**Kick-off: press-tending robot, 130 kg class**

Body-panel stampers and the integrators who build their press lines are asking us for a floor-mounted six-axis robot arm. It has to lift panels from one press and lay them in the next, three shifts a day. They buy whole lines on price and uptime. Plan for 300 arms a year.

**Work**
- Payload 130 kg, with its centre up to 300 mm in front of the tool flange and 150 mm off its axis, plus 20 kg of valves on the upper arm.
- Reach 3.1 m from the base axis to the wrist centre.
- A full circle about the base. Wrist bend at least ±100°; forearm roll and tool at least ±250°.
- Speed at least 95°/s about the base, 110°/s for the arm, 100°/s in the wrist and 200°/s at the tool.
- Repeatability 0.15 mm.

**Site**
- Existing floor plates: eight M24 on an 800 mm circle, in pairs 15° apart on the diagonals. Base, sockets included, within 1,400 × 900 mm.
- Arm no heavier than 2,300 kg, for the customers' trucks and cranes.
- Existing grippers: ISO 9409-1-160-11-M12.
- Oil mist, scale and washing down: IP67.
- Our present cabinet holds the drives and stop circuits. It supplies 400 V and 24 V and reads the axis angles over a serial link. Average draw 3.9 kW.

**Uptime and safety**
- Every axis holds when power fails, and a fitter can free each one alone.
- No homing after a month switched off.
- Any motor can be changed with the arm on its anchors.

Works cost of the arm, without cabinet: €40,000.

We have machining, turning, grinding, gear cutting, sheet-metal, welding, paint and electronics shops. Outside we can call on foundries for sand, permanent-mould and die casting, forges, extruders, plastics and rubber moulders, heat treaters and the usual drive and bearing suppliers.

# The design

**Carrying 130 kg at 3.1 m**

The worst static pose is the arm stretched forward. The load's centre is then 300 mm beyond a flange that I put 200 mm from the wrist centre. With a forearm of 1,505 mm, the load alone puts 1,275 N × 2.0 m = 2.6 kN m on the elbow. With the forearm's own weight I estimate 5.7 kN m.

If the elbow motor sat at the elbow, the shoulder would carry that moment as well, and about 105 kg of motor and reducer at 1.28 m. I put both drives at the shoulder instead. The left one turns the lower arm. The right one turns a 500 mm crank, and a rod parallel to the lower arm works a 500 mm tail on the arm house. The elbow moment then goes down the rod to the frame, and axis 2 only lifts.

It still lifts a lot. About 590 kg hangs beyond the elbow: 590 × 9.81 × 1.28 = 7.4 kN m, and about 9.3 with the lower arm, rod and balancer. A 40 N m motor through 183:1 at 85% gives 6.2 kN m, so axis 2 needs relief. A counterweight on a 0.5 m lever would need 1,100 kg, half the mass limit. A gas cylinder is lighter, but its charge has to be watched. I choose three nested coil springs in a can beside the arm, pulled between the elbow axis and a pin 295 mm above the shoulder. Together they have 33 N/mm. With the arm fully forward they are compressed 551 mm: 18.2 kN × 0.295 m = 5.4 kN m. That leaves about 3.9 kN m for the motor. The worst lean is near 65°, where the springs pull less and about 4.2 remain.

This layout has two costs. Full reach turns the crank 70° from square to the rod, so the rod's lever shrinks to 500 × cos 70° = 171 mm and its pull rises to 33 kN. The eyes, 62 mm in radius round a 90 mm bearing, see about 23 MPa. The balancer is overhung, so the left elbow bearing takes about 44 kN: 27 from the springs and 17 from the rod. I use taper roller bearings there and spherical roller bearings in the eyes.

**Six drives from few kinds**

The cost aim favours repetition. Axes 1 to 3 share one 40 N m motor, axes 2 and 3 one reducer, and axes 5 and 6 one 8 N m motor.

| Axis | Ratio | Rated / peak, N m | Static need, N m |
|---|---|---|---|
| 1 | 190 | 6,450 / 16,150 | none; acceleration only |
| 2 | 183 | 6,220 / 15,550 | 4,200 |
| 3 | 183 | 6,220 / 15,550 | 5,700 |
| 4 | 66.4 | 1,070 / 2,500 | 720 |
| 5 | 160 | 1,080 / 2,400 | 720 |
| 6 | 81 | 550 / 1,200 | 190 |

The wrist figure is 1,275 N × 0.52 m plus the hand's own weight. Axis 6 carries 1,275 N × 0.15 m. The cycloidal units of axes 1 to 3 are rated 7,000 N m and 17,500 at peak, and the one of axis 6 600 and 1,500. Stretched out, I estimate 4,800 kg m² about the base, so peak torque reaches full speed in about 0.6 s. The turntable's main bearing sees some 20 kN m of tilt, which its supplier must confirm.

For axis 4 a bought hollow reducer would be simple but dear. Two spur stages, 17:135 and 14:117, do the work at the rear of the arm house and leave a hollow shaft for the cables. Motors 5 and 6 could sit behind the elbow and drive through nested shafts, but those would fill the tube that the cables need. So motor 5 lies along the arm and drives a 40:1 hypoid box, then gears of 17, 49 and 68 teeth. The 49-tooth idler bridges the 270 mm between the gearbox and the tilt axis. It runs on two eccentrics, which set both meshes to 0.06 mm of play. Motor 6 rides in the tilt housing.

**A full circle, with stops**

A fixed stop on the base would cost axis 1 part of its circle. A lug under the frame instead tips a swinging pin 18° either way. At peak torque the lug pushes with 16,150 / 0.325 = 50 kN, and the pin's milled face bears on its slot wall at an estimated 200 MPa, so the pin is wear steel. Axis 4 uses a loose block, half in a track of the case and half in one of the wheel. Each track gives half of ±300°. Polyurethane buffers end the lower arm's swing, the angle between the arms and the wrist's bend, each one degree past its range.

**Iron, steel and sheet at 300 a year**

Base, frame, arms and housings are ductile iron, sand-cast. Patterns suit 300 a year, cores give closed hollow sections, and iron is more than twice as stiff as aluminium. Weldments would need many hours of fitting and stress relief. Most of the castings carry 1.5° of draft, and 4 mm of stock on most machined faces. Opposite bearing seats are milled, then ground on one axis in one clamping. The three covers over gears and wrist cables are A356, also sand-cast, because they carry little.

Gears are 16MnCr5, turned, hobbed and case-hardened, with ground bores and journals. On the three wrist gears the flanks are ground after hardening too, at extra cost, since warped teeth would bind before the eccentrics had closed the play. Most shafts and pins are turned from heat-treated 42CrMo4. The balancer's can is sawn pipe with a welded bottom. Flat covers, brackets and gaskets are laser-cut. Cable liner, seal cap and piston guide are turned acetal, so they need no moulds.

**Cables, water and lost power**

Power and signals enter at a plate under the base's rear hood. The plate leans 20°, so the sockets stay practically within the hood's outline. Six torsion cables pass axis 1 inside a liner of 101.6 mm bore and twist there unbound. The upper harness crosses the shoulder axis, climbs inside the lower arm, loops over the elbow and runs through the hollow forearm. Finished harnesses go in plugs first, and split rubber glands close round them. The deck seal stands in a raised collar under a greased cap, so water runs off.

Each motor has a 24 V brake, and six sunk buttons on the frame release them one by one. A board in the frame reads six resolvers and keeps the turn counts on a lithium cell.

**Putting it together and keeping it running**

The turntable reducer is bolted to the frame and set on the base. The cable sleeve goes in from below, the seal from above. Crank and lower arm drop between the cheeks as one, and the shoulder drives close them in from outside. The arm house is built on the bench, set in the fork, and the elbow shaft is shrunk through it. Rod and balancer follow, then tube, extender and the finished wrist.

The balancer is closed under a press. Two M12 screws through its head later hold the springs' force, so it can come off with the lower arm upright. Motors 1 to 4 unbolt from outside. Motor 5 comes out once the wrist is off, and its lead has its own plugs. Motor 6 comes out with the hand drive. The arm must be propped first.

**Check against the brief**

- Payload: the drives hold it on every axis but the third, where it isn't shown: 5,700 of 6,220 N m leaves 8%, on an estimate. That moment has to be summed from the pieces' masses before release. The 20 kg of valves fit four M12 holes on the arm house, and add about 0.25 kN m to axis 2, but next to nothing to axis 3's worst moment, as they then lie nearly over the elbow. The turntable bearing's tilt, full-speed cycles and bearing life are to be tested. The springs' fatigue life has to be worked out, as the outer one swings between some 430 and 860 MPa of shear from upright to full reach.
- Reach: met. The arms stop 20° short of straight, which gives 2,801 + 300 = 3,101 mm.
- Travel: met, with ±180°, ±120° and ±300°. Axis 3 has its whole range only with the lower arm leaning about 50° forward.
- Speed: met, with 110, 130, 130, 150, 120 and 240°/s. Axis 2 then turns its motor at 3,965 of 4,000 rpm.
- Repeatability: missed where the load passes over its balance point, since the two wrist meshes leave 0.12 mm at a radius of 102, or 0.24 mm at the flange. Elsewhere it is to be tested. The flanks of axis 4's gears are not ground after hardening. Those of the three wrist gears are, so that the eccentrics can close both meshes further. The meshes, the idler's bearing and the gearbox must leave under 0.15 × 102 / 200 = 0.076 mm together; how far the meshes can be closed is to be tried, and the shares of bearing and gearbox, at the gears' teeth, are to be measured. Axis 4 adds to the miss. Its output mesh has 0.1 mm of play at a radius of 146, so with the wrist bent square and the load hanging under the forearm, the flange can also move 0.1 × 200 / 146 = 0.14 mm sideways. With 0.15 from the wrist that would make √(0.15² + 0.14²) = 0.21 mm. So the wrist must stay well under its limit and axis 4's mesh be closed too, which the run-out of its unground gears doesn't yet allow; how is open.
- Mass: met. The specified mass is 1,910 kg; my sum of the links is nearer 2,030. Both are under 2,300.
- Base: met, at about 1,150 × 800 mm with sockets, of 1,400 × 900. Anchors: met, with eight 30 mm holes on an 800 mm circle, 7.5° to each side of the diagonals. Tool flange: met, with eleven M12 and a 12 mm dowel hole on a 160 mm circle.
- IP67: to be tested, the split glands first.
- 400 V supply: met, as all six motors are wound for it, and their brakes for 24 V. The measuring board sends the angles over serial pairs in the signal socket; whether the cabinet reads them is to be tested. The 3.9 kW draw is to be tested.
- Brakes and single release: provided; holding torque is to be tested. On the cabinet's 24 V alone the buttons would be dead in a power cut, and someone caught by the arm couldn't be freed. So a 24 V back-up unit with a battery of 1.2 A h goes with each arm, in a box beside the cabinet. It feeds the buttons, and holds a main motor's brake open, at 0.9 A, for over half an hour. It doesn't feed the rail on which the controller releases the brakes, or they might stay open. The unit isn't in the model yet. A month without homing: to be tested.
- Motor change on the anchors: met.
- €40,000: not costed; pieces and bought units must be priced before release. Shared motors and reducers, sand castings and the spur gears of axis 4 serve it.

The stops have three weak spots, and all stay open. Only the controller ends the travel of axis 6, so the buyers must be asked whether their grippers' hoses need a stop there. Axis 1 has no buffer, so a crash at speed bends the pin, which is then changed. The buffers of arm and wrist end a slow overrun, not a full-speed crash. Nor can the pin take up axis 1's ½ × 4,800 × 1.92² = 8.8 kJ: its shank yields at about 8 kN m and would have to bend some 63°, but the lug slides over it sooner. An arm that breaks through its stop could strike someone, so the stops of axes 1 to 3 must hold rated load at full speed, as a crash test must show, without cutting the range, as the reach has 1 mm to spare. Going forward, the balancer runs solid and the rod meets the crank some 4° past the buffers, so the force, travel and room of stronger ones, the wrist's too, have to be worked out, as has a buffer for axis 1. Until then this need is missed. Stronger stops and closer meshes for axes 4 and 5 are not yet in the model that follows, and both hold up its release.

design.py (build123d, millimetres) builds the pieces and their assembly, and ends with product, the parts list, where each made piece names the folder of its shop programs. Part 1 of 5:

FILE: design.py
"""Six-axis press-tending robot with a parallel rod and a spring balancer: 130 kg at 3.1 m.

The robot faces -x; its left side is -y. Each link is drawn about its own axis with the arm square.
"""
import functools
import math
from collections import namedtuple

from build123d import *


# ---------------------------------------------------------------- axes
SHOULDER_X, SHOULDER_Z = -300, 814.5
LOWER_ARM = 1280  # also the parallel rod
CRANK_ARM = 500  # also the tail of the arm house
TUBE_Z = 280
FOREARM = 1505
HAND = 200
A2_BACK, A2_AHEAD, ELBOW_SWING, A4_END, A5_END, OVERRUN = -42, 85, 70, 300, 120, 1  # ends of the ranges, and how far past them the buffers are met
A1, A2, A3, A5 = -36, -34, 24, 66

DRAFT = 1.5
STOCK = 4  # machining stock on castings
LEAD = 0.5  # lead-in chamfer of turned pieces
PRESS = 0.03  # interference of small press fits
PINION_FIT = 1.001  # a pinion's shank over its bore in the motor's shaft; liquid nitrogen shrinks it by 0.19%, so it drops in without force
PLAY, WIDE_PLAY = 0.06, 0.16  # a pilot's clearance, off the shaft
SHEET, PLATE, LOCK_WASHER = 3.04, 6.35, 1.2
GASKET, GASKET_GAP = 2, 1.6  # as cut, and as squeezed
SHIM = 1  # the shims that preload taper bearings are picked at assembly, from 0.7 to 1.3
FIXTURE_HOLE = 9
GAUGE, WRIST_GAUGE = 12, 6  # each axis is homed by two reamed seats, one in each link, which take a gauge only at zero

# ways in which a face can look
UP, DOWN = Rot(0, 0, 0), Rot(180, 0, 0)
LEFT, RIGHT = Rot(90, 0, 0), Rot(-90, 0, 0)
REAR, FRONT = Rot(0, 90, 0), Rot(0, -90, 0)

PITCH = {3: 0.5, 4: 0.7, 5: 0.8, 6: 1, 8: 1.25, 10: 1.5, 12: 1.75, 16: 2, 20: 2.5, 24: 3}
HEADS = {3: (5.5, 2.5), 4: (7, 3), 5: (8.5, 4), 6: (10, 5), 8: (13, 6), 10: (16, 8), 12: (18, 10), 16: (24, 14), 20: (30, 17)}  # ISO 4762: head, key


# ---------------------------------------------------------------- places
def left(x, half_width, z):
    return Pos(x, -half_width, z) * LEFT


def right(x, half_width, z):
    return Pos(x, half_width, z) * RIGHT


def sides(x, half_width, z):
    return [left(x, half_width, z), right(x, half_width, z)]


def circle(place, diameter, count, start=0):
    """Places on a bolt circle."""
    return [place * Rot(0, 0, start + 360 * k / count) * Pos(diameter / 2, 0) for k in range(count)]


def spots(place, points):
    return [place * Pos(x, y) for x, y in points]


def raised(places, height):
    return [place * Pos(0, 0, height) for place in places]


def grid(xs, ys):
    return [(x, y) for y in ys for x in xs]


# ---------------------------------------------------------------- sketches
def outline(circles):
    """The face inside a line drawn anticlockwise round circles (x, y, r); a negative r is a hollow."""
    lines = []
    for (x0, y0, r0), (x1, y1, r1) in zip(circles, circles[1:] + circles[:1]):
        normal = math.atan2(y1 - y0, x1 - x0) - math.acos((r0 - r1) / math.hypot(x1 - x0, y1 - y0))
        out = Vector(math.cos(normal), math.sin(normal))
        lines.append((Vector(x0, y0) + out * r0, Vector(x1, y1) + out * r1))
    edges = []
    for (start, end), (following, _) in zip(lines, lines[1:] + lines[:1]):
        edges += [Edge.make_line(start, end), Edge.make_tangent_arc(end, end - start, following)]
    return Face(Wire(edges))


def grown(circles, by):
    return [(x, y, r + by) for x, y, r in circles]


def oblong(length, width, r, x=0, y=0):
    u, v = length / 2 - r, width / 2 - r
    return [(x - u, y - v, r), (x + u, y - v, r), (x + u, y + v, r), (x - u, y + v, r)]


def half_section(points):
    """A section of (radius, z) points, to be revolved about Z."""
    return Face(Wire.make_polygon([(r, 0, z) for r, z in points]))


Land = namedtuple("Land", "d length")  # a step that goes in under a seal's lip, or that a cable runs into
Bevel = namedtuple("Bevel", "d length")  # a step that is all chamfer: one flank of a weld's groove
WELD_BEVEL = 5.2, 9


def lead_in(step, usual=LEAD):
    """How deep and how long a step's chamfer is; a land's has 20 degrees, to DIN 3760."""
    if isinstance(step, Land):
        return (3, 8) if step.d > 50 else (1.5, 4)
    if isinstance(step, Bevel):
        return WELD_BEVEL
    return usual, usual


def step_line(steps, way):
    """(radius, z) along steps of (diameter, length), with a lead-in on each open corner. way: 1 a shaft, -1 a bore."""
    points, z = [], 0
    for k, (d, length) in enumerate(steps):
        r, (deep, long) = d / 2, lead_in(steps[k])
        opens = [d > 0 and (not 0 <= j < len(steps) or way * (d - steps[j][0]) > 2 * LEAD) for j in (k - 1, k + 1)]
        points += [(r - way * deep, z), (r, z + long)] if opens[0] else [(r, z)]
        z += length
        points += [(r, z - long), (r - way * deep, z)] if opens[1] else [(r, z)]
    return list(dict.fromkeys(points))


def stepped(shaft, bore=None):
    """The half section of a turned piece that stands on z = 0."""
    return half_section(step_line(shaft, 1) + step_line(bore or [(0, length_of(shaft))], -1)[::-1])


def length_of(steps):
    return sum(length for _, length in steps)


Gear = namedtuple("Gear", "module teeth shift width")
BACKLASH = 0.02  # modules, off each gear: the output mesh of axis 4 has 0.1, which bears 0.14 of run-out, bore error and warmth


def tip_diameter(gear):
    return gear.module * (gear.teeth + 2 + 2 * gear.shift)


def centres(one, other):
    return one.module * (one.teeth + other.teeth) / 2


def meshed(one, angle, other, toward):
    """The angle at which the other gear meshes with one that stands at the given angle."""
    return toward + 180 + (180 - (angle - toward) * one.teeth) / other.teeth


def tooth_outline(gear, z):
    """Involute teeth of 20 degrees, one of them on +x."""
    pressure, pitch = math.radians(20), gear.module * gear.teeth / 2
    base, tip = pitch * math.cos(pressure), tip_diameter(gear) / 2
    root = tip - 2.25 * gear.module
    involute = lambda angle: math.tan(angle) - angle
    thick = gear.module * (math.pi / 2 + 2 * gear.shift * math.tan(pressure) - BACKLASH)
    half = lambda r: thick / (2 * pitch) + involute(pressure) - involute(math.acos(min(base / r, 1)))
    point = lambda r, k, side: Vector(r, 0, z).rotate(Axis.Z, 360 * k / gear.teeth + side * math.degrees(half(r)))
    radii = [max(base, root) + (tip - max(base, root)) * (k / 6) ** 1.5 for k in range(7)]
    edges = []
    for k in range(gear.teeth):
        for side in (-1, 1):
            edges.append(Edge.make_spline([point(r, k, side) for r in radii]))
            if base > root:
                edges.append(Edge.make_line(point(root, k, side), point(base, k, side)))
        edges += [Edge.make_line(point(tip, k, -1), point(tip, k, 1)), Edge.make_line(point(root, k, 1), point(root, k + 1, -1))]
    return Wire(edges)


# ---------------------------------------------------------------- features
def pad(circles, place, height, edge=0, foot=0, draft=DRAFT):
    """A drafted pad on a place, with its far edge, and its foot, rounded."""
    with BuildPart() as part:
        extrude(outline(circles), height, taper=draft)
        if edge:
            fillet(part.faces().sort_by(Axis.Z)[-1].edges(), edge)
        if foot:
            fillet(part.faces().sort_by(Axis.Z)[0].edges(), foot)
    return part.part.moved(place)


def web(circles, half_width, edge=0):
    """A pad to both sides of the parting plane y = 0."""
    with BuildPart() as part:
        add(pad(circles, LEFT, half_width, edge))
        mirror(about=Plane.XZ)
    return part.part


def boss(place, diameter, height):
    """A drafted round boss whose top lies at the place."""
    return Solid.make_cone(diameter / 2 + height * math.tan(math.radians(DRAFT)), diameter / 2, height).moved(place * Pos(0, 0, -height))


def cored(place, diameter, depth):
    """A cored hole under a face that has yet to be machined."""
    return Solid.make_cylinder(diameter / 2, depth + STOCK + 1).moved(place * Pos(0, 0, -depth))


def turned(points, place=UP):
    return Solid.revolve(half_section(points), 360, Axis.Z).moved(place)


Hole = namedtuple("Hole", "place kind d depth thread thread_depth pitch", defaults=(0, 0, 0))
Seat = namedtuple("Seat", "place kind d depth rough lead", defaults=(0,))


def drilled(places, d, depth):
    return [Hole(place, "drill", d, depth) for place in places]


def reamed(places, d, depth):
    return [Hole(place, "ream", d, depth) for place in places]


def spotfaced(places, d, depth):
    """Counterbores whose floors lie at the places."""
    return [Hole(place, "flat", d, depth) for place in raised(places, depth)]


def tapped(places, size, depth, pitch=None, through=0):
    pitch = pitch or PITCH[size]
    return [Hole(place, "tap", round(size - pitch + 0.01, 1), through or depth + 3 * pitch, size, depth, pitch) for place in places]


def faced(place, d, inner=0, stock=STOCK + 1):
    return Seat(place, "face", d, stock, inner)


def back_faced(place, d, through, stock):
    """A face cut from behind, through its own bore."""
    return Seat(place, "back", d, stock, through)


def bored(place, d, depth, rough, lead=1):
    return Seat(place, "bore", d, depth, rough, lead)


def spigot(place, d, depth, rough, lead=1):
    return Seat(place, "spigot", d, depth, rough, lead)


def grooved(place, d, width, bore):
    return Seat(place, "groove", d, width, bore)


def drill(holes):
    """Cuts holes in the piece that is being built."""
    for kind in ("flat", "drill", "ream", "tap"):
        tools = []
        for hole in (hole for hole in holes if hole.kind == kind):
            r, major = hole.d / 2, hole.thread / 2
            mouth = [(major, 0), (major, -hole.thread_depth), (r, -hole.thread_depth)] if major else [(r, 0)]
            tools.append(turned([(0, 0), *mouth, (r, -hole.depth), (0, -hole.depth - (kind != "flat") * 0.6 * r)], hole.place))
        if tools:
            add(tools, mode=Mode.SUBTRACT)


def machine(seats):
    """Cuts faces, bores and spigots on the casting that is being built."""
    for place, kind, d, depth, rough, lead in seats:
        r, other = d / 2, rough / 2
        if kind == "spigot":
            points = [(r - lead, 0), (other, 0), (other, -depth), (r, -depth), (r, -lead)]
        elif kind == "bore":
            points = [(0, 0), (r + lead, 0), *[(r, -lead)] * bool(lead), (r, -depth), (0, -depth)]
        else:
            edge = other if kind == "ring" else 0
            points = [(edge, 0), (r, 0), (r, depth), (edge, depth)]
        add(turned(points, place), mode=Mode.SUBTRACT)


def face_off(lands):
    """Mills the stock off joint faces, each an outline and its place."""
    for circles, place in lands:
        add(Solid.extrude(outline(circles), (0, 0, STOCK + 1)).moved(place), mode=Mode.SUBTRACT)


def keyway(d, z, length):
    """DIN 6885 keyway, 8 wide and 4 deep, on the +x side of a shaft."""
    return Solid.extrude(outline([(4 - length / 2, 0, 4), (length / 2 - 4, 0, 4)]), (0, 0, 7)).moved(key_place(d, z))


def key_place(d, z):
    return Pos(d / 2 - 4, 0, z) * REAR


# ---------------------------------------------------------------- standard parts
Bearing = namedtuple("Bearing", "name bore outside width cup grams")  # cup: width of a taper bearing's outer ring
CRANK_BEARING = Bearing("thin section bearing 300 x 340 x 20, radial, sealed, 71 kN", 300, 340, 20, 0, 2300)
EYE_BEARING = Bearing("sealed spherical roller bearing BS2-2210, 50 x 90 x 28", 50, 90, 28, 0, 700)
NEEDLE_BEARING = Bearing("needle roller bearing RNA6907, 42 x 55 x 36", 42, 55, 36, 0, 220)
IDLER_BEARING = Bearing("needle roller bearing NK50/35, 50 x 62 x 35", 50, 62, 35, 0, 240)
ELBOW_BEARING = Bearing("taper roller bearing 32014, 70 x 110 x 25", 70, 110, 25, 19, 850)
FRONT_BEARING = Bearing("taper roller bearing 32930, 150 x 210 x 38", 150, 210, 38, 30, 3900)
REAR_BEARING = Bearing("taper roller bearing 32928, 140 x 190 x 32", 140, 190, 32, 25, 2550)
LAY_BEARING = Bearing("taper roller bearing 30205, 25 x 52 x 16.25", 25, 52, 16.25, 13, 150)
TILT_BEARING = Bearing("taper roller bearing 32920, 100 x 140 x 25", 100, 140, 25, 20, 1150)
DECK_SEAL, ELBOW_SEAL, FRONT_SEAL = (130, 160, 12), (80, 100, 10), (180, 210, 15)
REAR_SEAL, TILT_SEAL, PINION_SEAL = (90, 110, 12), (95, 120, 12), (42, 55, 7)
ROD_WIPER, WHEEL_CAP = (50.8, 63.5, 8), (95, 10)
RUN = 0.04  # running gap inside bought units
CORNER, CUP_ANGLE = 0.8, math.radians(15)


def housing(bearing):
    """The P7 bore that an outer ring is pressed into."""
    return round(bearing.outside - 0.0125 * bearing.outside ** (1 / 3), 2)


def make_outer_ring(bearing):
    r, wall, w = bearing.outside / 2, (bearing.outside - bearing.bore) / 2, bearing.width
    lip, race = r - 0.35 * wall, r - 0.25 * wall
    with BuildPart() as part:
        revolve(half_section([(lip, 0), (r - CORNER, 0), (r, CORNER), (r, w - CORNER), (r - CORNER, w), (lip, w), (lip, 0.85 * w), (race, 0.85 * w), (race, 0.15 * w), (lip, 0.15 * w)]), Axis.Z)
    return part.part


def make_inner_ring(bearing):
    """The inner ring with its balls or rollers as one band."""
    r, wall, w = bearing.bore / 2, (bearing.outside - bearing.bore) / 2, bearing.width
    lip, race, low, high = r + 0.35 * wall, r + 0.75 * wall - RUN, 0.15 * w + RUN, 0.85 * w - RUN
    with BuildPart() as part:
        revolve(half_section([(r, CORNER), (r + CORNER, 0), (lip, 0), (lip, low), (race, low), (race, high), (lip, high), (lip, w), (r + CORNER, w), (r, w - CORNER)]), Axis.Z)
    return part.part


def make_needle_bearing(bearing):
    """The outer ring with its needles as one band; they run on the hardened shaft."""
    bore, r, w = bearing.bore / 2, bearing.outside / 2, bearing.width
    with BuildPart() as part:
        revolve(half_section([(bore + 1, 0), (r - CORNER, 0), (r, CORNER), (r, w - CORNER), (r - CORNER, w), (bore + 1, w), (bore + 1, w - 2), (bore, w - 2), (bore, 2), (bore + 1, 2)]), Axis.Z)
    return part.part


def taper(bearing):
    """A taper bearing's pitch radius, roller diameter, the rollers' lean, their distance from the apex, and the apex's height."""
    pitch, roller = (bearing.bore + bearing.outside) / 4, 0.236 * (bearing.outside - bearing.bore)
    lean = CUP_ANGLE / (1 + roller / (2 * pitch))
    return pitch, roller, lean, pitch / math.sin(lean), 0.51 * bearing.width - pitch / math.tan(lean)


def make_cup(bearing):
    """A taper bearing's outer ring, with its back on z = 0."""
    r, apex = bearing.outside / 2, taper(bearing)[-1]
    race = lambda z: (RUN + (z - apex) * math.tan(CUP_ANGLE), z)
    with BuildPart() as part:
        revolve(half_section([race(0), (r - CORNER, 0), (r, CORNER), (r, bearing.cup), race(bearing.cup)]), Axis.Z)
    return part.part


def make_cone(bearing):
    """A taper bearing's inner ring with its rollers and cage."""
    pitch, roller, lean, distance, apex = taper(bearing)
    r, w, spread, flare = bearing.bore / 2, bearing.width, math.tan(CUP_ANGLE - lean), 0.38 * bearing.width * math.tan(lean)
    low, high = [((z - apex) * math.tan(2 * lean - CUP_ANGLE) + 0.1, z) for z in (0.2 * w, 0.82 * w)]
    with BuildPart() as part:
        revolve(half_section([(r, 0.075 * w), (low[0] + 0.12 * roller, 0.075 * w), (low[0] + 0.12 * roller, low[1]), low, high,
                              (high[0] + 0.35 * roller, high[1]), (high[0] + 0.35 * roller, w), (r + CORNER, w), (r, w - CORNER)]), Axis.Z)
        revolve(half_section([(pitch + wall * roller + end * flare, (0.51 + end * 0.38) * w) for wall, end in ((0.08, -1), (0.2, -1), (0.2, 1), (0.08, 1))]), Axis.Z)
        with Locations(*[place * Rot(0, math.degrees(lean), 0) * Pos(0, 0, distance) for place in circle(Pos(0, 0, apex), 0, int(5.3 * pitch / roller))]):
            Cone((distance - 0.315 * w) * spread, (distance + 0.315 * w) * spread, 0.63 * w)
    return part.part


def make_lip_seal(shaft, outside, width, dust_lip=False):
    """The air side lies on z = 0."""
    r, rim, step = shaft / 2, outside / 2, min(1, width / 10)
    with BuildPart() as part:
        revolve(half_section([(r + 2 * step, 0), (rim, 0), (rim, width), (rim - 3 * step, width), (rim - 3 * step, 3 * step), (r + 4 * step, 3 * step),
                              (r + 4 * step, width - step), (r + 2 * step, width - step), (r, width - 3 * step)]), Axis.Z)
        if dust_lip:
            revolve(half_section([(r, 0.5), (r + 3, 1), (r + 3, 3), (r, 1)]), Axis.Z)
    return part.part


def make_sealing_cap(d, width):
    """The air side lies on z = 0."""
    with BuildPart() as part:
        revolve(half_section([(0, 0), (d / 2, 0), (d / 2, width), (d / 2 - 2, width), (d / 2 - 2, 2), (0, 2)]), Axis.Z)
    return part.part


def make_v_ring(shaft):
    """It turns with the shaft; its lip runs on a face at z = 0."""
    r = shaft / 2 - 0.6
    with BuildPart() as part:
        revolve(half_section([(r, 2.5), (r + 4.5, -0.3), (r + 5, 0.5), (r + 2.2, 2.8), (r + 5, 3), (r + 3.5, 7), (r, 7)]), Axis.Z)
    return part.part


def make_o_ring(bore, cord):
    with BuildPart() as part:
        Torus((bore + cord) / 2, cord / 2)
    return part.part


@functools.cache
def make_screw(size, length):
    head, key = HEADS[size]
    r, tip = size / 2, min(0.6, 0.12 * size)
    with BuildPart() as part:
        revolve(half_section([(0, -length), (r - tip, -length), (r, tip - length), (r, 0), (head / 2, 0), (head / 2, 0.9 * size), (0.44 * head, size), (0, size)]), Axis.Z)
        with BuildSketch(Plane.XY.offset(size)):
            RegularPolygon(key / 2, 6, major_radius=False)
        extrude(amount=-0.55 * size, mode=Mode.SUBTRACT)
    return part.part


def make_screw_plug(size, length, key):
    """DIN 906."""
    with BuildPart() as part:
        Cylinder(size / 2, length, align=(Align.CENTER, Align.CENTER, Align.MAX))
        with BuildSketch():
            RegularPolygon(key / 2, 6, major_radius=False)
        extrude(amount=-length / 2, mode=Mode.SUBTRACT)
    return part.part


def make_lock_washer():
    """DIN 127 B, M5, pressed flat."""
    with BuildPart() as part:
        add(make_tube(9.2, 5.6, LOCK_WASHER))
        Box(5, 0.3, 3, align=(Align.MIN, Align.CENTER, Align.CENTER), mode=Mode.SUBTRACT)
    return part.part


def make_standoff():
    """Blind, so that the cover stays tight; its knurled foot is drawn plain"""
    r = (STANDOFF_HOLE + 0.05) / 2
    with BuildPart() as part:
        revolve(half_section([(0, 0), (r, 0), (r, STANDOFF), (1.5, STANDOFF), (1.5, STANDOFF - 5), (0, STANDOFF - 5)]), Axis.Z)
    return part.part


def make_shim(bore, outside):
    """DIN 988."""
    return make_tube(outside, bore + 0.2, SHIM)


def make_dowel(d, length):
    with BuildPart() as part:
        Cylinder(d / 2, length, align=(Align.CENTER, Align.CENTER, Align.MIN))
        chamfer(part.edges().filter_by(GeomType.CIRCLE), d / 10)
    return part.part


def make_stud(d, length):
    with BuildPart() as part:
        Cylinder(d / 2, length, align=(Align.CENTER, Align.CENTER, Align.MAX))
    return part.part


def make_tube(outside, inside, length):
    with BuildPart() as part:
        with BuildSketch():
            Circle(outside / 2)
            Circle(inside / 2, mode=Mode.SUBTRACT)
        extrude(amount=length)
    return part.part


def make_key(length):
    """DIN 6885 A, 8 x 7."""
    with BuildPart() as part:
        with BuildSketch():
            SlotOverall(length, 8)
        extrude(amount=7)
    return part.part


def make_circlip():
    """DIN 472, 90 x 3, as it sits in its groove."""
    with BuildPart() as part:
        with BuildSketch():
            Circle(CIRCLIP_GROOVE / 2)
            with Locations((1.5, 0)):
                Circle(40.5, mode=Mode.SUBTRACT)
            with Locations((45, 0)):
                Rectangle(20, 20, mode=Mode.SUBTRACT)
        extrude(amount=3)
    return part.part


def make_locknut():
    """KM14, M70 x 2."""
    with BuildPart() as part:
        revolve(half_section([(35, 0), (42.5, 0), (46, 2), (46, 12), (35, 12)]), Axis.Z)
        with PolarLocations(46, 4):
            Box(7, 8, 26, mode=Mode.SUBTRACT)
    return part.part


Damper = namedtuple("Damper", "d height")
DAMPER, TILT_DAMPER, DAMPER_STUD = Damper(50, 30), Damper(40, 20), 12


def make_damper(damper):
    with BuildPart() as part:
        Cylinder(damper.d / 2, damper.height, align=(Align.CENTER, Align.CENTER, Align.MIN))
        fillet(part.edges().sort_by(Axis.Z)[-1], 6)
        Cylinder(4, DAMPER_STUD, align=(Align.CENTER, Align.CENTER, Align.MAX))
    return part.part


def met_by(face, angle, damper):
    """Where a buffer stands that a link's face meets at this angle."""
    return Rot(0, -angle, 0) * face * Pos(0, 0, damper.height) * DOWN


def damper_holes(places):
    return tapped(places, 8, DAMPER_STUD + 6)


GLAND_HOLE, GLAND_DEPTH, GLAND_HEAD = 40, 14, 8
WIDE_HOLE = 64  # the main motors' plugs pass it one by one, beside the cables that are already through
SQUEEZE, SLIT = 1.5, 0.8  # of rubber in a cored hole, a side; and the slit for the bundle, which that squeeze shuts
TRUNK_D, UPPER_D, TUBE_D, MOTOR_D, WRIST_D = 32, 17, 14, 17, 10  # a little under the bundles, which are potted where a gland grips them


def make_gland(bundle, d=GLAND_HOLE):
    """A split rubber gland: it is opened round the laid bundle, and grips it when it is pressed into its hole."""
    r, hole = bundle / 2, d / 2
    with BuildPart() as part:
        revolve(half_section([(r + 3, -GLAND_DEPTH), (hole - 1, -GLAND_DEPTH), (hole + SQUEEZE, 4 - GLAND_DEPTH), (hole + SQUEEZE, 0), (hole + 4, 0), (hole + 4, 4),
                              (r + 6, GLAND_HEAD), (r + 2, GLAND_HEAD), (r, GLAND_HEAD - 2), (r, 2 - GLAND_HEAD)]), Axis.Z)
        Box(d, SLIT, 2 * GLAND_DEPTH, align=(Align.MIN, Align.CENTER, Align.CENTER), mode=Mode.SUBTRACT)
    return part.part


def gland_cores(places, d=GLAND_HOLE):
    """Cored holes, each with a flat seat."""
    return [turned([(0, 6), (d / 2 + 6, 6), (d / 2 + 5, 0), (d / 2, 0), (d / 2, -22), (0, -22)], place) for place in places]


CLIP_LEG = 2


def clip_centre(bundle):
    """From a P-clip's screw to the middle of its bundle, which runs along y."""
    return Pos(-bundle / 2 - 9, 0, bundle / 2 + 5)


def make_p_clip(bundle):
    x, _, z = clip_centre(bundle).position
    with BuildPart() as part:
        with BuildSketch(Plane.XZ):
            with Locations((x, z)):
                Circle(bundle / 2 + 2.5)
            Polygon((7, 0), (7, CLIP_LEG), (-6, CLIP_LEG), (x + bundle / 2, z), (x + bundle / 4, z - bundle / 3), (-7, 0), align=None)
            with Locations((x, z)):
                Circle(bundle / 2, mode=Mode.SUBTRACT)
        extrude(amount=7.5, both=True)
        drill(drilled([Pos(0, 0, CLIP_LEG)], 6.4, CLIP_LEG))
    return part.part


def clip_holes(places):
    return spotfaced(places, 25, 5) + tapped(places, 6, 10)


# ---------------------------------------------------------------- servo motors: the flange face lies on z = 0, the shaft points to -z
Winding = namedtuple("Winding", "stator rotor start end head")  # two diameters, where the laminations start and end, and how far the coils stand out
MAIN_WINDING = Winding(154, 108, 30, 180, 8)  # tooth-wound; the rated 40 N m ask 14.6 kPa of its air gap
TUBE_WINDING, WRIST_WINDING = Winding(109, 65, 59, 172, 20), Winding(86, 51, 34, 99, 12)
AIR_GAP, COIL_ROOM = 0.8, 2
Motor = namedtuple("Motor", "name flange corner plate body length pilot bolt_circle bolt shaft shank socket_z plug grams winding")
MAIN_MOTOR = Motor("AC servo motor 400 V, 40 N m, 100 N m peak, 27 A, 4000 rpm at most, with 24 V brake, resolver and PTC thermistor", 174, 112, 16, 164, 270, 130, 200, 12, 50, 32, 215, 46, 26000, MAIN_WINDING)
TUBE_MOTOR = Motor("AC servo motor 400 V, 17 N m, 40 N m peak, 5.5 A, 2000 rpm, with 24 V brake, resolver and PTC thermistor", 130, 83, 13, 124, 330, 110, 145, 8, 45, 30, 170, 28, 15000, TUBE_WINDING)
WRIST_MOTOR = Motor("AC servo motor 400 V, 8 N m, 18 N m peak, 5 A, 3300 rpm, with 24 V brake, resolver and PTC thermistor", 100, 65, 10, 98, 190, 80, 115, 6, 25, 16, 95, 0, 6500, WRIST_WINDING)
SHAFT_END, SHANK = 12, 45  # how far the bored shaft stands out, and how deep a pinion sits in it
RESOLVER_PLUG, SOCKET_L = 15, 24  # across an M12 plug, and from an angled socket's knee to its mouth
RING_GROOVE = 1.5  # deep, in each motor's flange, for an O-ring of 2


def motor_ring(motor):
    return motor.pilot + 6, 2


def motor_bolts(motor, place):
    return circle(place, motor.bolt_circle, 4, 45)


def motor_sockets(motor):
    """The mouths of the socket for power and brake, and of the resolver's. They look toward the flange; the wrist motors' lie flush, and look outward."""
    if not motor.plug:
        return [Pos(motor.body / 2, y, motor.socket_z) * REAR for y in (10, -10)]
    return [Pos((motor.body + across) / 2 + 6, y, motor.socket_z) * DOWN for across, y in ((motor.plug, 14 - motor.plug / 2), (RESOLVER_PLUG, 30))]


def motor_walls(motor):
    """Where the winding's room starts and ends, and where the brake seats behind the rear bearing."""
    winding = motor.winding
    front, back = winding.start - winding.head - COIL_ROOM, winding.end + winding.head + COIL_ROOM
    return front, back, back + 0.05 * motor.length


def make_motor_case(motor):
    r, length, journal = motor.winding.stator / 2, motor.length, motor.shaft / 2 + RUN
    front, back, brake_seat = motor_walls(motor)
    with BuildPart() as part:
        with BuildSketch():
            Rectangle(motor.flange, motor.flange)
            Circle(motor.corner, mode=Mode.INTERSECT)
        extrude(amount=motor.plate)
        for start, end, across in ((motor.plate, 0.78 * length, motor.body), (0.78 * length, 0.79 * length, motor.body - 4), (0.79 * length, length - 3, motor.body)):
            with BuildSketch(Plane.XY.offset(start)):  # stator housing, seam, end cap
                Rectangle(across, across)
                Rectangle(across + 4, across + 4, rotation=45, mode=Mode.INTERSECT)
            extrude(amount=end - start)
        chamfer(part.faces().sort_by(Axis.Z)[-1].edges(), 5)
        add(boss(Pos(0, 0, length), 0.4 * motor.body, 3))
        Cylinder((motor.pilot - PLAY) / 2, 4, align=(Align.CENTER, Align.CENTER, Align.MAX))
        # inside: front bearing, winding room, rear bearing, room for brake and resolver
        revolve(half_section([(0, -4), (journal, -4), (journal, front), (r, front), (r, back), (journal, back),
                              (journal, brake_seat), (0.44 * motor.body, brake_seat), (0.44 * motor.body, length - 10), (0, length - 10)]), Axis.Z, mode=Mode.SUBTRACT)
        add(make_tube(sum(motor_ring(motor)) + 2.7, sum(motor_ring(motor)) - 2.7, RING_GROOVE), mode=Mode.SUBTRACT)
        for mouth, across in zip(motor_sockets(motor), (motor.plug, RESOLVER_PLUG) if motor.plug else ()):
            x, y, z = mouth.position
            foot = motor.body / 2 - 1 - abs(y) / 3
            add(pad(oblong(0.8 * across + 2, 0.8 * across + 2, 4), Pos(foot, y, z + SOCKET_L) * REAR, x - foot + 0.4 * across + 1, 2, draft=0))
            add(Solid.make_cylinder(0.38 * across, SOCKET_L).moved(mouth * DOWN))
        if motor.plug:
            add(boss(left(0, motor.body / 2 + 3, motor.socket_z + SOCKET_L), 0.8 * motor.plug, 4))  # the blind cover of the second cable outlet
        add([boss(place, 0.06 * motor.body, 3) for place in circle(Pos(0, 0, length - 0.5), 0.8 * motor.body, 4, 45)])  # the end cap's screws
        drill(drilled(raised(motor_bolts(motor, UP), motor.plate), 1.1 * motor.bolt, motor.plate))
    return part.part


def make_motor_stator(motor):
    stator, rotor, start, end, head = motor.winding
    r, gap = stator / 2, rotor / 2 + AIR_GAP
    with BuildPart() as part:
        revolve(half_section([(gap, start), (gap + 4, start - head), (r - 5, start - head), (r, start), (r, end), (r - 5, end + head), (gap + 4, end + head), (gap, end)]), Axis.Z)
    return part.part


def make_motor_rotor(motor):
    _, rotor, start, end, _ = motor.winding
    r, length, seat = motor.shaft / 2, motor.length, SHANK - SHAFT_END
    front, back, _ = motor_walls(motor)
    with BuildPart() as part:
        revolve(half_section([(0, seat), (motor.shank / 2, seat), (motor.shank / 2, -SHAFT_END), (r, -SHAFT_END), (r, front + RUN), (r + 4, front + RUN), (r + 4, start),
                              (rotor / 2, start), (rotor / 2, end), (r + 4, end), (r + 4, back - RUN), (r, back - RUN), (r, length - 14), (0, length - 14)]), Axis.Z)
        with Locations((motor.shank / 2, 0, seat - SHANK / 2)):
            Box(2, 2, SHANK, mode=Mode.SUBTRACT)  # the groove lets the air out from under the pinion
    return part.part


def make_motor_brake(motor):
    bore, r = motor.shaft / 2 + 0.5, 0.4 * motor.body
    seat, disc, magnet, top = [motor_walls(motor)[2] + share * motor.length for share in (0, 0.02, 0.04, 0.13)]
    with BuildPart() as part:
        revolve(half_section([(bore, seat), (r, seat), (r, disc), (r - 6, disc), (r - 6, magnet), (r, magnet), (r, top), (bore, top)]), Axis.Z)
    return part.part


def make_motor_resolver(motor):
    bore, top = motor.shaft / 2 + 0.5, motor.length - 10
    with BuildPart() as part:
        revolve(half_section([(bore, top - 20), (bore + 16, top - 20), (bore + 16, top), (bore, top)]), Axis.Z)
    return part.part


def make_input_gear(motor, d, reach, width):
    """A reducer's own input gear in its motor's frame, drawn without teeth"""
    shank = PINION_FIT * motor.shank / 2
    with BuildPart() as part:
        revolve(half_section([(0, -reach), (d / 2, -reach), (d / 2, width - reach), (shank, width - reach), (shank, SHANK - SHAFT_END - 1), (shank - 1, SHANK - SHAFT_END), (0, SHANK - SHAFT_END)]), Axis.Z)
    return part.part


# ---------------------------------------------------------------- base
BASE_PARTING, PLINTH_Z, HOOD_Z, PEDESTAL_Z = 6, 100, 215, 222
BASE_SIDE = [(-334, -182, 80), (-197, -319, 80), (240, -319, 80), (740, -335, 25)]
BASE_PLAN = BASE_SIDE + [(x, -y, r) for x, y, r in BASE_SIDE[::-1]]
HOOD_SIDE = [(410, 40, 20), (800, 40, 20), (800, HOOD_Z - 20, 20), (478, HOOD_Z - 20, 20)]
HOOD_BACK = Pos(690, 0, 116) * Rot(0, 110, 0)
ANCHOR_CIRCLE, ANCHOR_SEAT = 800, 80  # eight M24, in pairs 15 degrees apart
ANCHORS = [place for turn in (37.5, 52.5) for place in circle(Pos(0, 0, ANCHOR_SEAT), ANCHOR_CIRCLE, 4, turn)]
FEET = [anchor * DOWN for anchor in raised(ANCHORS, -ANCHOR_SEAT)]
CEILING_Z = 184  # under the pedestal's top plate
BASE_BOLT_CIRCLE, CARRIER_PILOT, SLEEVE_D = 270, 220, 130
BASE_BOLTS = circle(Pos(0, 0, CEILING_Z) * DOWN, BASE_BOLT_CIRCLE, 12)
SLEEVE_BOLT_CIRCLE = 156
SLEEVE_BOLTS = circle(Pos(0, 0, CEILING_Z) * DOWN, SLEEVE_BOLT_CIRCLE, 4, 45)
HOOD_TOP, BASE_BACK = Pos(595, 0, HOOD_Z + 1), HOOD_BACK * Pos(0, 0, 1)  # the gaskets' milled lands
HOOD_POCKET, HOOD_POCKET_Y = [(450, 110, 8), (504, 110, 8), (504, 180, 8), (481, 180, 8)], (100, 340)  # they core out the hood's front on both sides of the tunnel
Panel = namedtuple("Panel", "length width opening screws")
PANEL_CORNER = 12
REAR_COVER = Panel(200, 620, (150, 560, 20), grid((-88, 88), range(-296, 297, 74)) + grid([0], (-296, 296)))
SOCKET_PLATE = Panel(160, 460, (110, 400, 20), grid((-68, 68), range(-216, 217, 108)) + grid([0], (-216, 216)))
BASE_GLAND, BASE_EYES = Pos(484, 0, 68) * REAR, sides(35, 400, 45)
POST = Rot(0, 0, -45) * Pos(325, 0)  # the stop post, at the left rear
POST_PLAN = oblong(90, 166, 26)
POST_Z, STOP_PIVOT_Z, STOP_SWING = 290, 230, 18
STOP_PIVOT = POST * Pos(0, 0, STOP_PIVOT_Z) * REAR
STOP_PIN_T, STOP_PIN_R, STOP_PIN_L, STOP_HUB_R, STOP_DOWEL = 25.4, 16, 156, 20, (20, 70)
STOP_WALL, STOP_FACE = 38, (32, 62)  # the slot's end walls, and from where to where above the pivot the tipped pin is flat to them
STOP_SLOT, STOP_SLOT_DEPTH = oblong(STOP_PIN_T + 0.6, 2 * STOP_WALL, 10), 83
STOP_RELIEFS, STOP_RELIEF_DEPTH = [oblong(42, 16, 7.5, y=side * (STOP_WALL - 8)) for side in (-1, 1)], 46  # they take the cutter's corners out of the pin's way
BASE_EARTH = Pos(560, -190, 36)  # on a boss under the rear cover
GAUGE_1 = POST * Pos(-2, -59)
HOOD_HOLES = sides(510, 373, 140) + sides(595, 371, 80)  # for the user's cable brackets
LEVER_NOTCHES = sides(-80, 388, BASE_PARTING) + sides(270, 385, BASE_PARTING)  # for a crowbar, to shift the robot onto its anchors


def land(panel):
    return oblong(panel.length + 6, panel.width + 6, 15)


BASE_LANDS = [(land(REAR_COVER), HOOD_TOP), (land(SOCKET_PLATE), BASE_BACK)]
BASE_SEATS = [*[faced(foot, 76) for foot in FEET], faced(Pos(0, 0, CEILING_Z) * DOWN, BASE_BOLT_CIRCLE + 36, 122),
              faced(Pos(0, 0, PEDESTAL_Z), 410, 122), bored(Pos(0, 0, PEDESTAL_Z), CARRIER_PILOT, 10, 122),
              bored(Pos(0, 0, PEDESTAL_Z - 10), SLEEVE_D + 1, 30, 122)]
BASE_HOLES = [*drilled(ANCHORS, 30, ANCHOR_SEAT + 5), *drilled(BASE_BOLTS, 22, 40), *tapped(SLEEVE_BOLTS, 8, 15),
              *tapped(spots(HOOD_TOP, REAR_COVER.screws), 6, 14), *tapped(spots(BASE_BACK, SOCKET_PLATE.screws), 6, 14),
              *reamed(raised([STOP_PIVOT], 42), STOP_DOWEL[0] - PRESS, 84), *tapped(BASE_EYES, 20, 40), *tapped([BASE_EARTH], 5, 10),
              *reamed(raised([GAUGE_1], POST_Z), GAUGE, 20), *tapped(HOOD_HOLES, 8, 16)]


@functools.cache
def base_casting():
    with BuildPart() as skin:
        extrude(outline(HOOD_SIDE).moved(LEFT), 420, both=True)  # the hood over the sockets
        add(pad(grown(BASE_PLAN, -3), Pos(0, 0, BASE_PARTING), HOOD_Z - BASE_PARTING + 2, 16), mode=Mode.INTERSECT)
        add(pad(BASE_PLAN, Pos(0, 0, BASE_PARTING), PLINTH_Z - BASE_PARTING, 14))
        split(bisect_by=Plane(HOOD_BACK), keep=Keep.BOTTOM)
        add([pad(grown(rim, -1), place * Pos(0, 0, -STOCK), 2 * STOCK) for rim, place in BASE_LANDS])
        revolve(half_section([(0, 90), (372, 90), (372, PLINTH_Z - 1), (250, 132), (238, 140), (234, 160), (206, 192), (201, 204), (200, PEDESTAL_Z + STOCK), (0, PEDESTAL_Z + STOCK)]), Axis.Z)
        add(pad(oblong(380, 200, 30, x=320), Pos(0, 0, 90), 62, 20))  # roof of the cable tunnel
        add(pad(POST_PLAN, POST * Pos(0, 0, 90), POST_Z - 90, 6, draft=3))
        add([boss(foot, 68, BASE_PARTING + STOCK) for foot in raised(FEET, STOCK)])
        add([boss(anchor * DOWN, 50, 24) for anchor in ANCHORS], mode=Mode.SUBTRACT)
    with BuildPart() as room:
        add(pad(grown(BASE_PLAN, -19), UP, 82, 8))
        split(bisect_by=Plane.YZ.offset(472), keep=Keep.BOTTOM)
        revolve(half_section([(0, 78), (368, 78), (250, 113), (205, 118), (0, 118)]), Axis.Z)
        Cylinder(203, 300, mode=Mode.SUBTRACT)
        add(pad(grown(POST_PLAN, -15), POST * Pos(0, 0, 78), 112, draft=3))
        add([cored(foot, 72, 120) for foot in FEET], mode=Mode.SUBTRACT)
        add([pad(oblong(66, 110, 12, 26, eye.position.Y), Pos(0, 0, -1), 120) for eye in BASE_EYES], mode=Mode.SUBTRACT)
        with PolarLocations(310, 8):  # ribs
            Box(240, 16, 300, mode=Mode.SUBTRACT)
        with Locations((300, 0)):
            Box(400, 196, 300, mode=Mode.SUBTRACT)
        revolve(half_section([(0, 0), (184, 0), (184, 130), (204, 142), (204, 158), (180, CEILING_Z - STOCK), (61, CEILING_Z - STOCK), (61, PEDESTAL_Z + 5), (0, PEDESTAL_Z + 5)]), Axis.Z)
        extrude(outline(oblong(110, 160, 20)).moved(Pos(100, 0, 77) * REAR), 370)
        extrude(outline([(494, 26, 8), (625, 26, 8), (683, 185, 8), (494, 185, 8)]).moved(LEFT), HOOD_POCKET_Y[1], both=True)
        for y in (HOOD_POCKET_Y[0], -HOOD_POCKET_Y[1]):
            extrude(outline(HOOD_POCKET).moved(left(0, y, 0)), HOOD_POCKET_Y[1] - HOOD_POCKET_Y[0])
        add(boss(BASE_EARTH, 22, 20), mode=Mode.SUBTRACT)
        extrude(outline(oblong(*REAR_COVER.opening)).moved(HOOD_TOP * Pos(0, 0, STOCK + 1)), -30)
        extrude(outline(oblong(*SOCKET_PLATE.opening)).moved(BASE_BACK * Pos(0, 0, STOCK + 1)), -35)
        add(gland_cores([BASE_GLAND], WIDE_HOLE))
        add([pad(oblong(110, 36, 12), place, 16, draft=-15) for place in LEVER_NOTCHES])
    return skin.part, room.part


def make_base():
    skin, room = base_casting()
    with BuildPart() as part:
        add(skin)
        add(room, mode=Mode.SUBTRACT)
        machine(BASE_SEATS)
        face_off(BASE_LANDS)
        extrude(outline(STOP_SLOT).moved(POST * Pos(0, 0, POST_Z)), -STOP_SLOT_DEPTH, mode=Mode.SUBTRACT)
        for relief in STOP_RELIEFS:
            extrude(outline(relief).moved(POST * Pos(0, 0, POST_Z)), -STOP_RELIEF_DEPTH, mode=Mode.SUBTRACT)
        drill(BASE_HOLES)
    return part.part


def make_panel(panel, thickness, windows=(), holes=()):
    """A flat cover or gasket. windows: outlines; holes: (x, y, diameter)."""
    with BuildPart() as part:
        with BuildSketch():
            RectangleRounded(panel.length, panel.width, PANEL_CORNER)
            with Locations(*panel.screws):
                Circle(3.3, mode=Mode.SUBTRACT)
            for window in windows:
                add(outline(window), mode=Mode.SUBTRACT)
            for x, y, d in holes:
                with Locations((x, y)):
                    Circle(d / 2, mode=Mode.SUBTRACT)
        extrude(amount=thickness)
    return part.part


def make_gasket(panel):
    return make_panel(panel, GASKET, [oblong(*panel.opening)])


def make_rear_cover():
    return make_panel(REAR_COVER, SHEET)


POWER_AT, SIGNAL_AT, EARTH_AT = (15, 0), (15, 130), (15, -130)  # on the connection plate
POWER_SCREWS = [(POWER_AT[0] + x, POWER_AT[1] + y) for x, y in grid((-16, 16), (-65, 65))]  # heavy-duty housing, size 24B
SOCKET_PLATE_HOLES = [*tapped(spots(Pos(0, 0, PLATE), POWER_SCREWS), 4, 8), *tapped(spots(Pos(0, 0, PLATE), [EARTH_AT]), 5, 8)]


def socket_plate_blank():
    return make_panel(SOCKET_PLATE, PLATE, [oblong(36, 112, 3, *POWER_AT)], [(*SIGNAL_AT, 20.4)])


def make_connection_plate():
    with BuildPart() as part:
        add(socket_plate_blank())
        drill(SOCKET_PLATE_HOLES)
    return part.part


def make_power_socket():
    with BuildPart() as part:
        extrude(outline(oblong(43, 140, 4)), 4)
        extrude(outline(oblong(43, 118, 4)), 28)
        extrude(outline(oblong(34, 104, 2)), -14)
        extrude(outline(oblong(35, 108, 2)).moved(Pos(0, 0, 28)), -12, mode=Mode.SUBTRACT)
        drill(drilled(spots(Pos(-POWER_AT[0], -POWER_AT[1], 4), POWER_SCREWS), 4.5, 4))
    return part.part


def make_signal_socket():
    with BuildPart() as part:
        revolve(half_section([(0, -12), (10, -12), (10, 0), (14, 0), (14, 4), (11.5, 4), (11.5, 24), (9.5, 24), (9.5, 10), (0, 10)]), Axis.Z)
    return part.part


def make_thin_nut(thread, flats, height):
    with BuildPart() as part:
        with BuildSketch():
            RegularPolygon(flats / 2, 6, major_radius=False)
            Circle(thread / 2, mode=Mode.SUBTRACT)
        extrude(amount=height)
    return part.part


FACE_STOCK = 0.6
STOP_FACES = [Rot(0, 0, side * STOP_SWING) * Pos(0, side * STOP_WALL) * way for side, way in ((1, RIGHT), (-1, LEFT))]  # each stands upright when the pin is tipped its way
STOP_FLANK = [(*tuple((STOP_FACES[0] * Pos(-height, 0, FACE_STOCK - r)).position)[:2], r) for height, r in zip(STOP_FACE, (10, -20))]
STOP_PIN = [(0, 0, STOP_HUB_R), *STOP_FLANK, (STOP_PIN_R - STOP_PIN_L, 0, STOP_PIN_R), *[(x, -y, r) for x, y, r in STOP_FLANK[::-1]]]
STOP_PIN_HOLES = [*drilled([Pos(0, 0, STOP_PIN_T)], 20.241, STOP_PIN_T),  # 51/64 inch
                  *drilled([Pos(-125, 0, STOP_PIN_T)], FIXTURE_HOLE, STOP_PIN_T)]
FACE_CUTTER = 19.05


def make_stop_pin():
    """It bears the drive's peak torque. A crash at speed bends its shank, which takes up the blow, and it is then changed."""
    with BuildPart() as part:
        extrude(outline(STOP_PIN), STOP_PIN_T)
        with BuildSketch():  # the stop faces are milled
            for face in STOP_FACES:
                add(outline([(*tuple((face * Pos(-height, 0, FACE_CUTTER / 2)).position)[:2], FACE_CUTTER / 2) for height in (STOP_HUB_R, STOP_FACE[1])]))
        extrude(amount=STOP_PIN_T, mode=Mode.SUBTRACT)
        drill(STOP_PIN_HOLES)
    return part.part


SLEEVE_RING, SLEEVE_RING_Z = (125, 3), 60  # it keeps the oil of axis 1 in
SLEEVE_BORE, SLEEVE_L, SLEEVE_LAND, COLLAR_D = 114.3, 306, 30, 178
LINER_SEAT, LINER_GRIP = 116, 40
CABLE_SLEEVE = ([(176, 8), (SLEEVE_D, SLEEVE_RING_Z - 2), (125.3, 4), (SLEEVE_D, SLEEVE_L - SLEEVE_LAND - SLEEVE_RING_Z - 10), Land(SLEEVE_D, SLEEVE_LAND)],
                [(SLEEVE_BORE, SLEEVE_L - LINER_GRIP), (LINER_SEAT, LINER_GRIP)])
CAP_SKIRT, CAP_T = 14, 4
SEAL_CAP = [(COLLAR_D + 12, CAP_SKIRT + CAP_T)], [(COLLAR_D + 4, CAP_SKIRT), (LINER_SEAT + 0.3, CAP_T)]  # a labyrinth over the deck's collar, packed with grease
SLEEVE_LINER = ([(SLEEVE_BORE - 0.6, SLEEVE_L - LINER_GRIP + 1), (LINER_SEAT + 3 * PRESS, LINER_GRIP - 1 + CAP_T), (126, 5)],
                [Land(101.6, SLEEVE_L + CAP_T + 5)])  # it keeps the cables off the sleeve, and holds the cap down
CABLE_SLEEVE_HOLES = drilled(circle(DOWN, SLEEVE_BOLT_CIRCLE, 4, 45), 9, 8)


def make_turned(steps, holes=()):
    with BuildPart() as part:
        revolve(stepped(*steps), Axis.Z)
        drill(holes)
    return part.part


def make_cable_sleeve():
    return make_turned(CABLE_SLEEVE, CABLE_SLEEVE_HOLES)


def make_sleeve_liner():
    return make_turned(SLEEVE_LINER)


def make_seal_cap():
    return make_turned(SEAL_CAP)


# ---------------------------------------------------------------- reducer of axis 1: it stands on the pedestal at z = 0
DECK_Z, RING_R, RING_PILOT, RING_BOLT_CIRCLE, RING_FLANGE = 395, 295, 510, 552, 45
RING_H = DECK_Z - PEDESTAL_Z
MOTOR_1_R, MOTOR_1_TURN, MOTOR_1_Z = 218, -53, 456
CENTRE_GEAR_R, CENTRE_GEAR_Z, CENTRE_GEAR_W = 200, 138, 22
DRAIN_1 = Rot(0, 0, 45) * Pos(240, 0, 16) * REAR  # from the lowest point of the oil room, at the right rear


def make_reducer_1_carrier():
    bore = (SLEEVE_D + PLAY) / 2
    with BuildPart() as part:
        revolve(half_section([(bore, -5), (bore + 1, -8), ((CARRIER_PILOT - PLAY) / 2, -8), ((CARRIER_PILOT - PLAY) / 2, 0), (238, 0), (240, 2), (240, 30), (205, 30), (205, 60), (190, 60), (190, 105),
                              (205, 105), (205, CENTRE_GEAR_Z - 3), (95, CENTRE_GEAR_Z - 3), (95, CENTRE_GEAR_Z - RUN), (80, CENTRE_GEAR_Z - RUN),
                              (80, CENTRE_GEAR_Z + CENTRE_GEAR_W + RUN), (88, CENTRE_GEAR_Z + CENTRE_GEAR_W + RUN), (88, 165), (bore, 165)]), Axis.Z)
        drill(tapped(circle(DOWN, BASE_BOLT_CIRCLE, 12), 20, 38) + tapped([DRAIN_1], 20, 18, 1.5, through=72))
        add(Solid.make_cylinder(8, CENTRE_GEAR_Z).moved(DRAIN_1 * Pos(0, 0, -62) * FRONT), mode=Mode.SUBTRACT)
    return part.part


def make_reducer_1_case():
    with BuildPart() as part:
        revolve(half_section([(205 + RUN, 32), (244, 32), (244, 50), (262, 50), (262, 83), (RING_R - 4, 83), (RING_R, 87), (RING_R, RING_H), ((RING_PILOT - WIDE_PLAY) / 2, RING_H),
                              ((RING_PILOT - WIDE_PLAY) / 2, RING_H + 8), (243, RING_H + 8), (243, 133), (205 + RUN, 133), (205 + RUN, 105 - RUN), (190 + RUN, 105 - RUN),
                              (190 + RUN, 60 + RUN), (205 + RUN, 60 + RUN)]), Axis.Z)
        with BuildSketch(Plane.XY.offset(83)):  # pockets for the screws
            with PolarLocations(RING_BOLT_CIRCLE / 2 + 15, 24):
                SlotCenterToCenter(30, 27)
        extrude(amount=RING_H - RING_FLANGE - 83, mode=Mode.SUBTRACT)
        with BuildSketch(Plane.XY.offset(50)):  # heads of the unit's own screws
            with PolarLocations(253, 24, 7.5):
                Circle(8)
        extrude(amount=-10)
        drill(drilled(circle(Pos(0, 0, RING_H), RING_BOLT_CIRCLE, 24), 17.5, RING_FLANGE))
    return part.part


def make_centre_gear():
    top = CENTRE_GEAR_Z + CENTRE_GEAR_W
    with BuildPart() as part:
        revolve(half_section([(80 + RUN, CENTRE_GEAR_Z), (CENTRE_GEAR_R, CENTRE_GEAR_Z), (CENTRE_GEAR_R, top), (180, top), (175, top - 10), (110, top - 10), (105, top), (80 + RUN, top)]), Axis.Z)
    return part.part


# ---------------------------------------------------------------- frame
CHEEK_R, CHEEK_IN, CHEEK_OUT, DECK_R, DECK_TOP = 265, 180, 285, 312, 466
FOOT_Y = 170  # the shoulder reducers' output faces
CASE_PILOT, CASE_POCKET, CASE_SEAT_Y, CASE_BOLT_CIRCLE, CASE_FLANGE = 350, 400, 230, 374, 32
CARRIER_L, CARRIER_BOLT_CIRCLE, OUTPUT_PILOT = 112, 236, 170
MOUNT_R, MOUNT_BOLT_CIRCLE, MOUNT_H, MOUNT_GRIP = 230, 430, 45, 12
MOUNT_RIM_Z, MOUNT_BOSS_R, CHEEK_BOSS = 21, 128, 2 * MOUNT_R + 6
BALANCER_X, BALANCER_Y, BALANCER_Z = SHOULDER_X - 25, 332, SHOULDER_Z + 295
EAR_X, EAR_Z = 114, 984
SADDLE_Z, SADDLE_BACK = 572, -215
CHEEK = [(-415, 441, 50), (-75, 436, 40), (SHOULDER_X, SHOULDER_Z, CHEEK_R)]

EAR = [(-200, 600, 30), (-70, 560, 30), (82, 640, -120), (EAR_X, EAR_Z, 62), (SHOULDER_X, SHOULDER_Z + 200, 60)]
LUG = [(-405, 1000, 40), (-235, 1010, 40), (BALANCER_X + 28, BALANCER_Z + 24, 22), (BALANCER_X - 28, BALANCER_Z + 24, 22)]
LUG_Y = 196, 280
SADDLE = [(-412, 423, 25), (SADDLE_BACK - 25, 423, 25), (SADDLE_BACK - 25, SADDLE_Z - 25, 25), (-448, SADDLE_Z - 25, 25)]
MOTOR_1 = Rot(0, 0, MOTOR_1_TURN) * Pos(MOTOR_1_R, 0, MOTOR_1_Z) * Rot(0, 0, -90)
MOTOR_1_BOLTS = motor_bolts(MAIN_MOTOR, MOTOR_1)
DECK = [(0, 0, DECK_R), (MOTOR_1.position.X, MOTOR_1.position.Y, 126)]
WINDOW = [(-32, 0, 30), (32, 0, 30)]
WINDOWS = [left(SHOULDER_X, CHEEK_OUT - 2, 468), right(-275, CHEEK_OUT - 2, 532)]
BOARD_PAD = Pos(-462, 0, 484) * Rot(0, -106, 0)  # the measuring board's cover, at the front between the cheeks
BOARD_COVER = Panel(156, 330, (112, 284, 20), grid((-67, 67), range(-154, 155, 77)) + grid([0], (-154, 154)))
BRAKE_PAD = Pos(-20, -232, 630) * REAR  # the brake buttons, behind the left cheek, where no link falls
BRAKE_COVER = Panel(170, 94, (132, 58, 6), grid((-76, 0, 76), (-38, 38)))
FRAME_LANDS = [(land(BOARD_COVER), BOARD_PAD), (oblong(190, 110, 10), BRAKE_PAD)]
LIFTING_BOSS = right(-45, CHEEK_OUT + 1, 620)
MOUNT_LOBES = [right(SHOULDER_X + x, CHEEK_OUT + STOCK, LIFTING_BOSS.position.Z) for x in (-155, 155)]  # the fork-lift adapter lies on them
TRUNK_GLAND, MOTOR_1_GLAND = Pos(SADDLE_BACK - 3, 40, 508) * REAR, Pos(SADDLE_BACK - 4, -76, 508) * REAR
SADDLE_GLAND = Pos(-290, -85, SADDLE_Z - 4)
DECK_CLIPS = [Pos(x, y, DECK_TOP + 30) * Rot(0, 0, angle) for x, y, angle in ((-50, -120, -85), (108, -34, 90))]  # they keep the cable of motor 1 between seal cap and crank
DECK_COLLAR = Pos(0, 0, DECK_TOP + 8)  # the seal of axis 1 goes in from above, flush with it, so that water runs off
HEEL_X, HEEL_Z = 234, -30  # where the lower arm's heels meet their buffers
FRONT_DAMPERS = [Pos(-470, side * y, z) for y, z in ((62, 584.5), (120, 586)) for side in (-1, 1)]
REAR_DAMPERS = [Pos(SHOULDER_X, 0, SHOULDER_Z) * met_by(Pos(HEEL_X, y, HEEL_Z) * DOWN, A2_BACK - OVERRUN, DAMPER) for y in (-142, 126)]
SHELF = [(-468, 556, 6), (-430, 560, 8), (-430, 572, 8), (-488, 574, 6)]
GAUGE_2, GAUGE_3 = (-125, 216), (285, -25)  # from axis 2
GAUGE_SINK = 8  # the first lies in the cheek's rounded edge, and is drilled from a spot face
CHEEK_GAUGES = [right(SHOULDER_X + x, CHEEK_OUT - sink, SHOULDER_Z + z) for (x, z), sink in ((GAUGE_2, GAUGE_SINK), (GAUGE_3, 0))]
STOP_LUG = Rot(0, 0, 180) * POST * Pos(0, 0, DECK_Z - 52) * REAR  # it tips the stop pin, and its flanks lie flat on the tipped pin
LUG_SIDE = [(-height, side * (6 + height * math.tan(math.radians(STOP_SWING))), 3) for height, side in ((0, -1), (0, 1), (56, 1), (56, -1))]
UNDERSIDE = Pos(0, 0, DECK_Z) * DOWN
CHEEKS = sides(SHOULDER_X, CHEEK_OUT, SHOULDER_Z)
CASE_SEATS = sides(SHOULDER_X, CASE_SEAT_Y, SHOULDER_Z)
BALANCER_SEAT = left(BALANCER_X, CHEEK_OUT, BALANCER_Z)
STUB = [(36, 30), (32.6, 4), (50 - 0.02, 38)]  # the screwed-in end of a pivot shaft: M36 x 2, relief, pilot
FRAME_CLAMPS = [(SHOULDER_X + x, SHOULDER_Z + z) for x, z in ((-176, 176), (176, 176), (-249, 0), (249, 0))]

FRAME_SEATS = [faced(UNDERSIDE, 2 * RING_R + 6, 492), bored(UNDERSIDE, RING_PILOT, 10, 492), faced(DECK_COLLAR, COLLAR_D + 6, 146), bored(DECK_COLLAR, *DECK_SEAL[1:], 146),
               faced(MOTOR_1, 228, 76, 11), bored(MOTOR_1, MAIN_MOTOR.pilot, 6, 76),
               *[seat for cheek, inner in zip(CHEEKS, CASE_SEATS) for seat in
                 (faced(cheek, 2 * MOUNT_R + 16, 392), bored(cheek, CASE_POCKET, CHEEK_OUT - CASE_SEAT_Y, 342, 4), bored(inner, CASE_PILOT, CASE_SEAT_Y - CHEEK_IN + 1, 342))],
               faced(BALANCER_SEAT, 86), bored(BALANCER_SEAT, 50, 41, 0)]
FRAME_CLAMP_HOLES = drilled([place for x, z in FRAME_CLAMPS for place in sides(x, CHEEK_OUT, z)], FIXTURE_HOLE, CHEEK_OUT - CHEEK_IN)
OIL_1 = spots(Pos(0, 0, DECK_TOP), [(-150, 130), (215, 40)])  # filler and vent of reducer 1
DECK_CLAMPS = spots(Pos(0, 0, DECK_TOP - 2), [(-30, -160), (60, 170)])  # the fixture's holes, plugged
DECK_RIM_HOLES = [Rot(0, 0, turn) * Pos(DECK_R, aside, 425) * REAR for turn, aside in ((-112.5, 0), (-84.5, 105), (22.5, 0), (67.5, 0), (112.5, 0))]
FRAME_HOLES = [*tapped(circle(UNDERSIDE, RING_BOLT_CIRCLE, 24), 16, 29), *tapped(MOTOR_1_BOLTS, 12, 17), *tapped(DECK_CLAMPS, 10, 13, 1, through=36),
               *[hole for cheek, inner in zip(CHEEKS, CASE_SEATS) for hole in tapped(circle(cheek, MOUNT_BOLT_CIRCLE, 16, 11.25), 10, 21) + tapped(circle(inner, CASE_BOLT_CIRCLE, 16), 12, 27)],
               *tapped(raised([BALANCER_SEAT], -41), 36, 35, 2), *drilled([right(EAR_X, CHEEK_OUT + 1, EAR_Z)], 40, 66), *tapped(spots(BOARD_PAD, BOARD_COVER.screws), 6, 14),
               *damper_holes(FRONT_DAMPERS + REAR_DAMPERS), *tapped(OIL_1, 20, 18, 1.5, through=38), *tapped(spots(BRAKE_PAD, BRAKE_COVER.screws), 6, 14), *tapped([LIFTING_BOSS * Pos(8, 0)], 16, 28), *tapped(DECK_CLIPS, 6, 10),
               *reamed([GAUGE_1 * Pos(0, 0, DECK_Z - STOCK) * DOWN], GAUGE, 74), *spotfaced(CHEEK_GAUGES[:1], 22, GAUGE_SINK), *reamed(CHEEK_GAUGES, GAUGE, CHEEK_OUT - CHEEK_IN + 1),
               *tapped(DECK_RIM_HOLES, 16, 18), *tapped(MOUNT_LOBES, 12, 12), *tapped([left(-165, CHEEK_OUT - 2, 565)], 8, 9)]
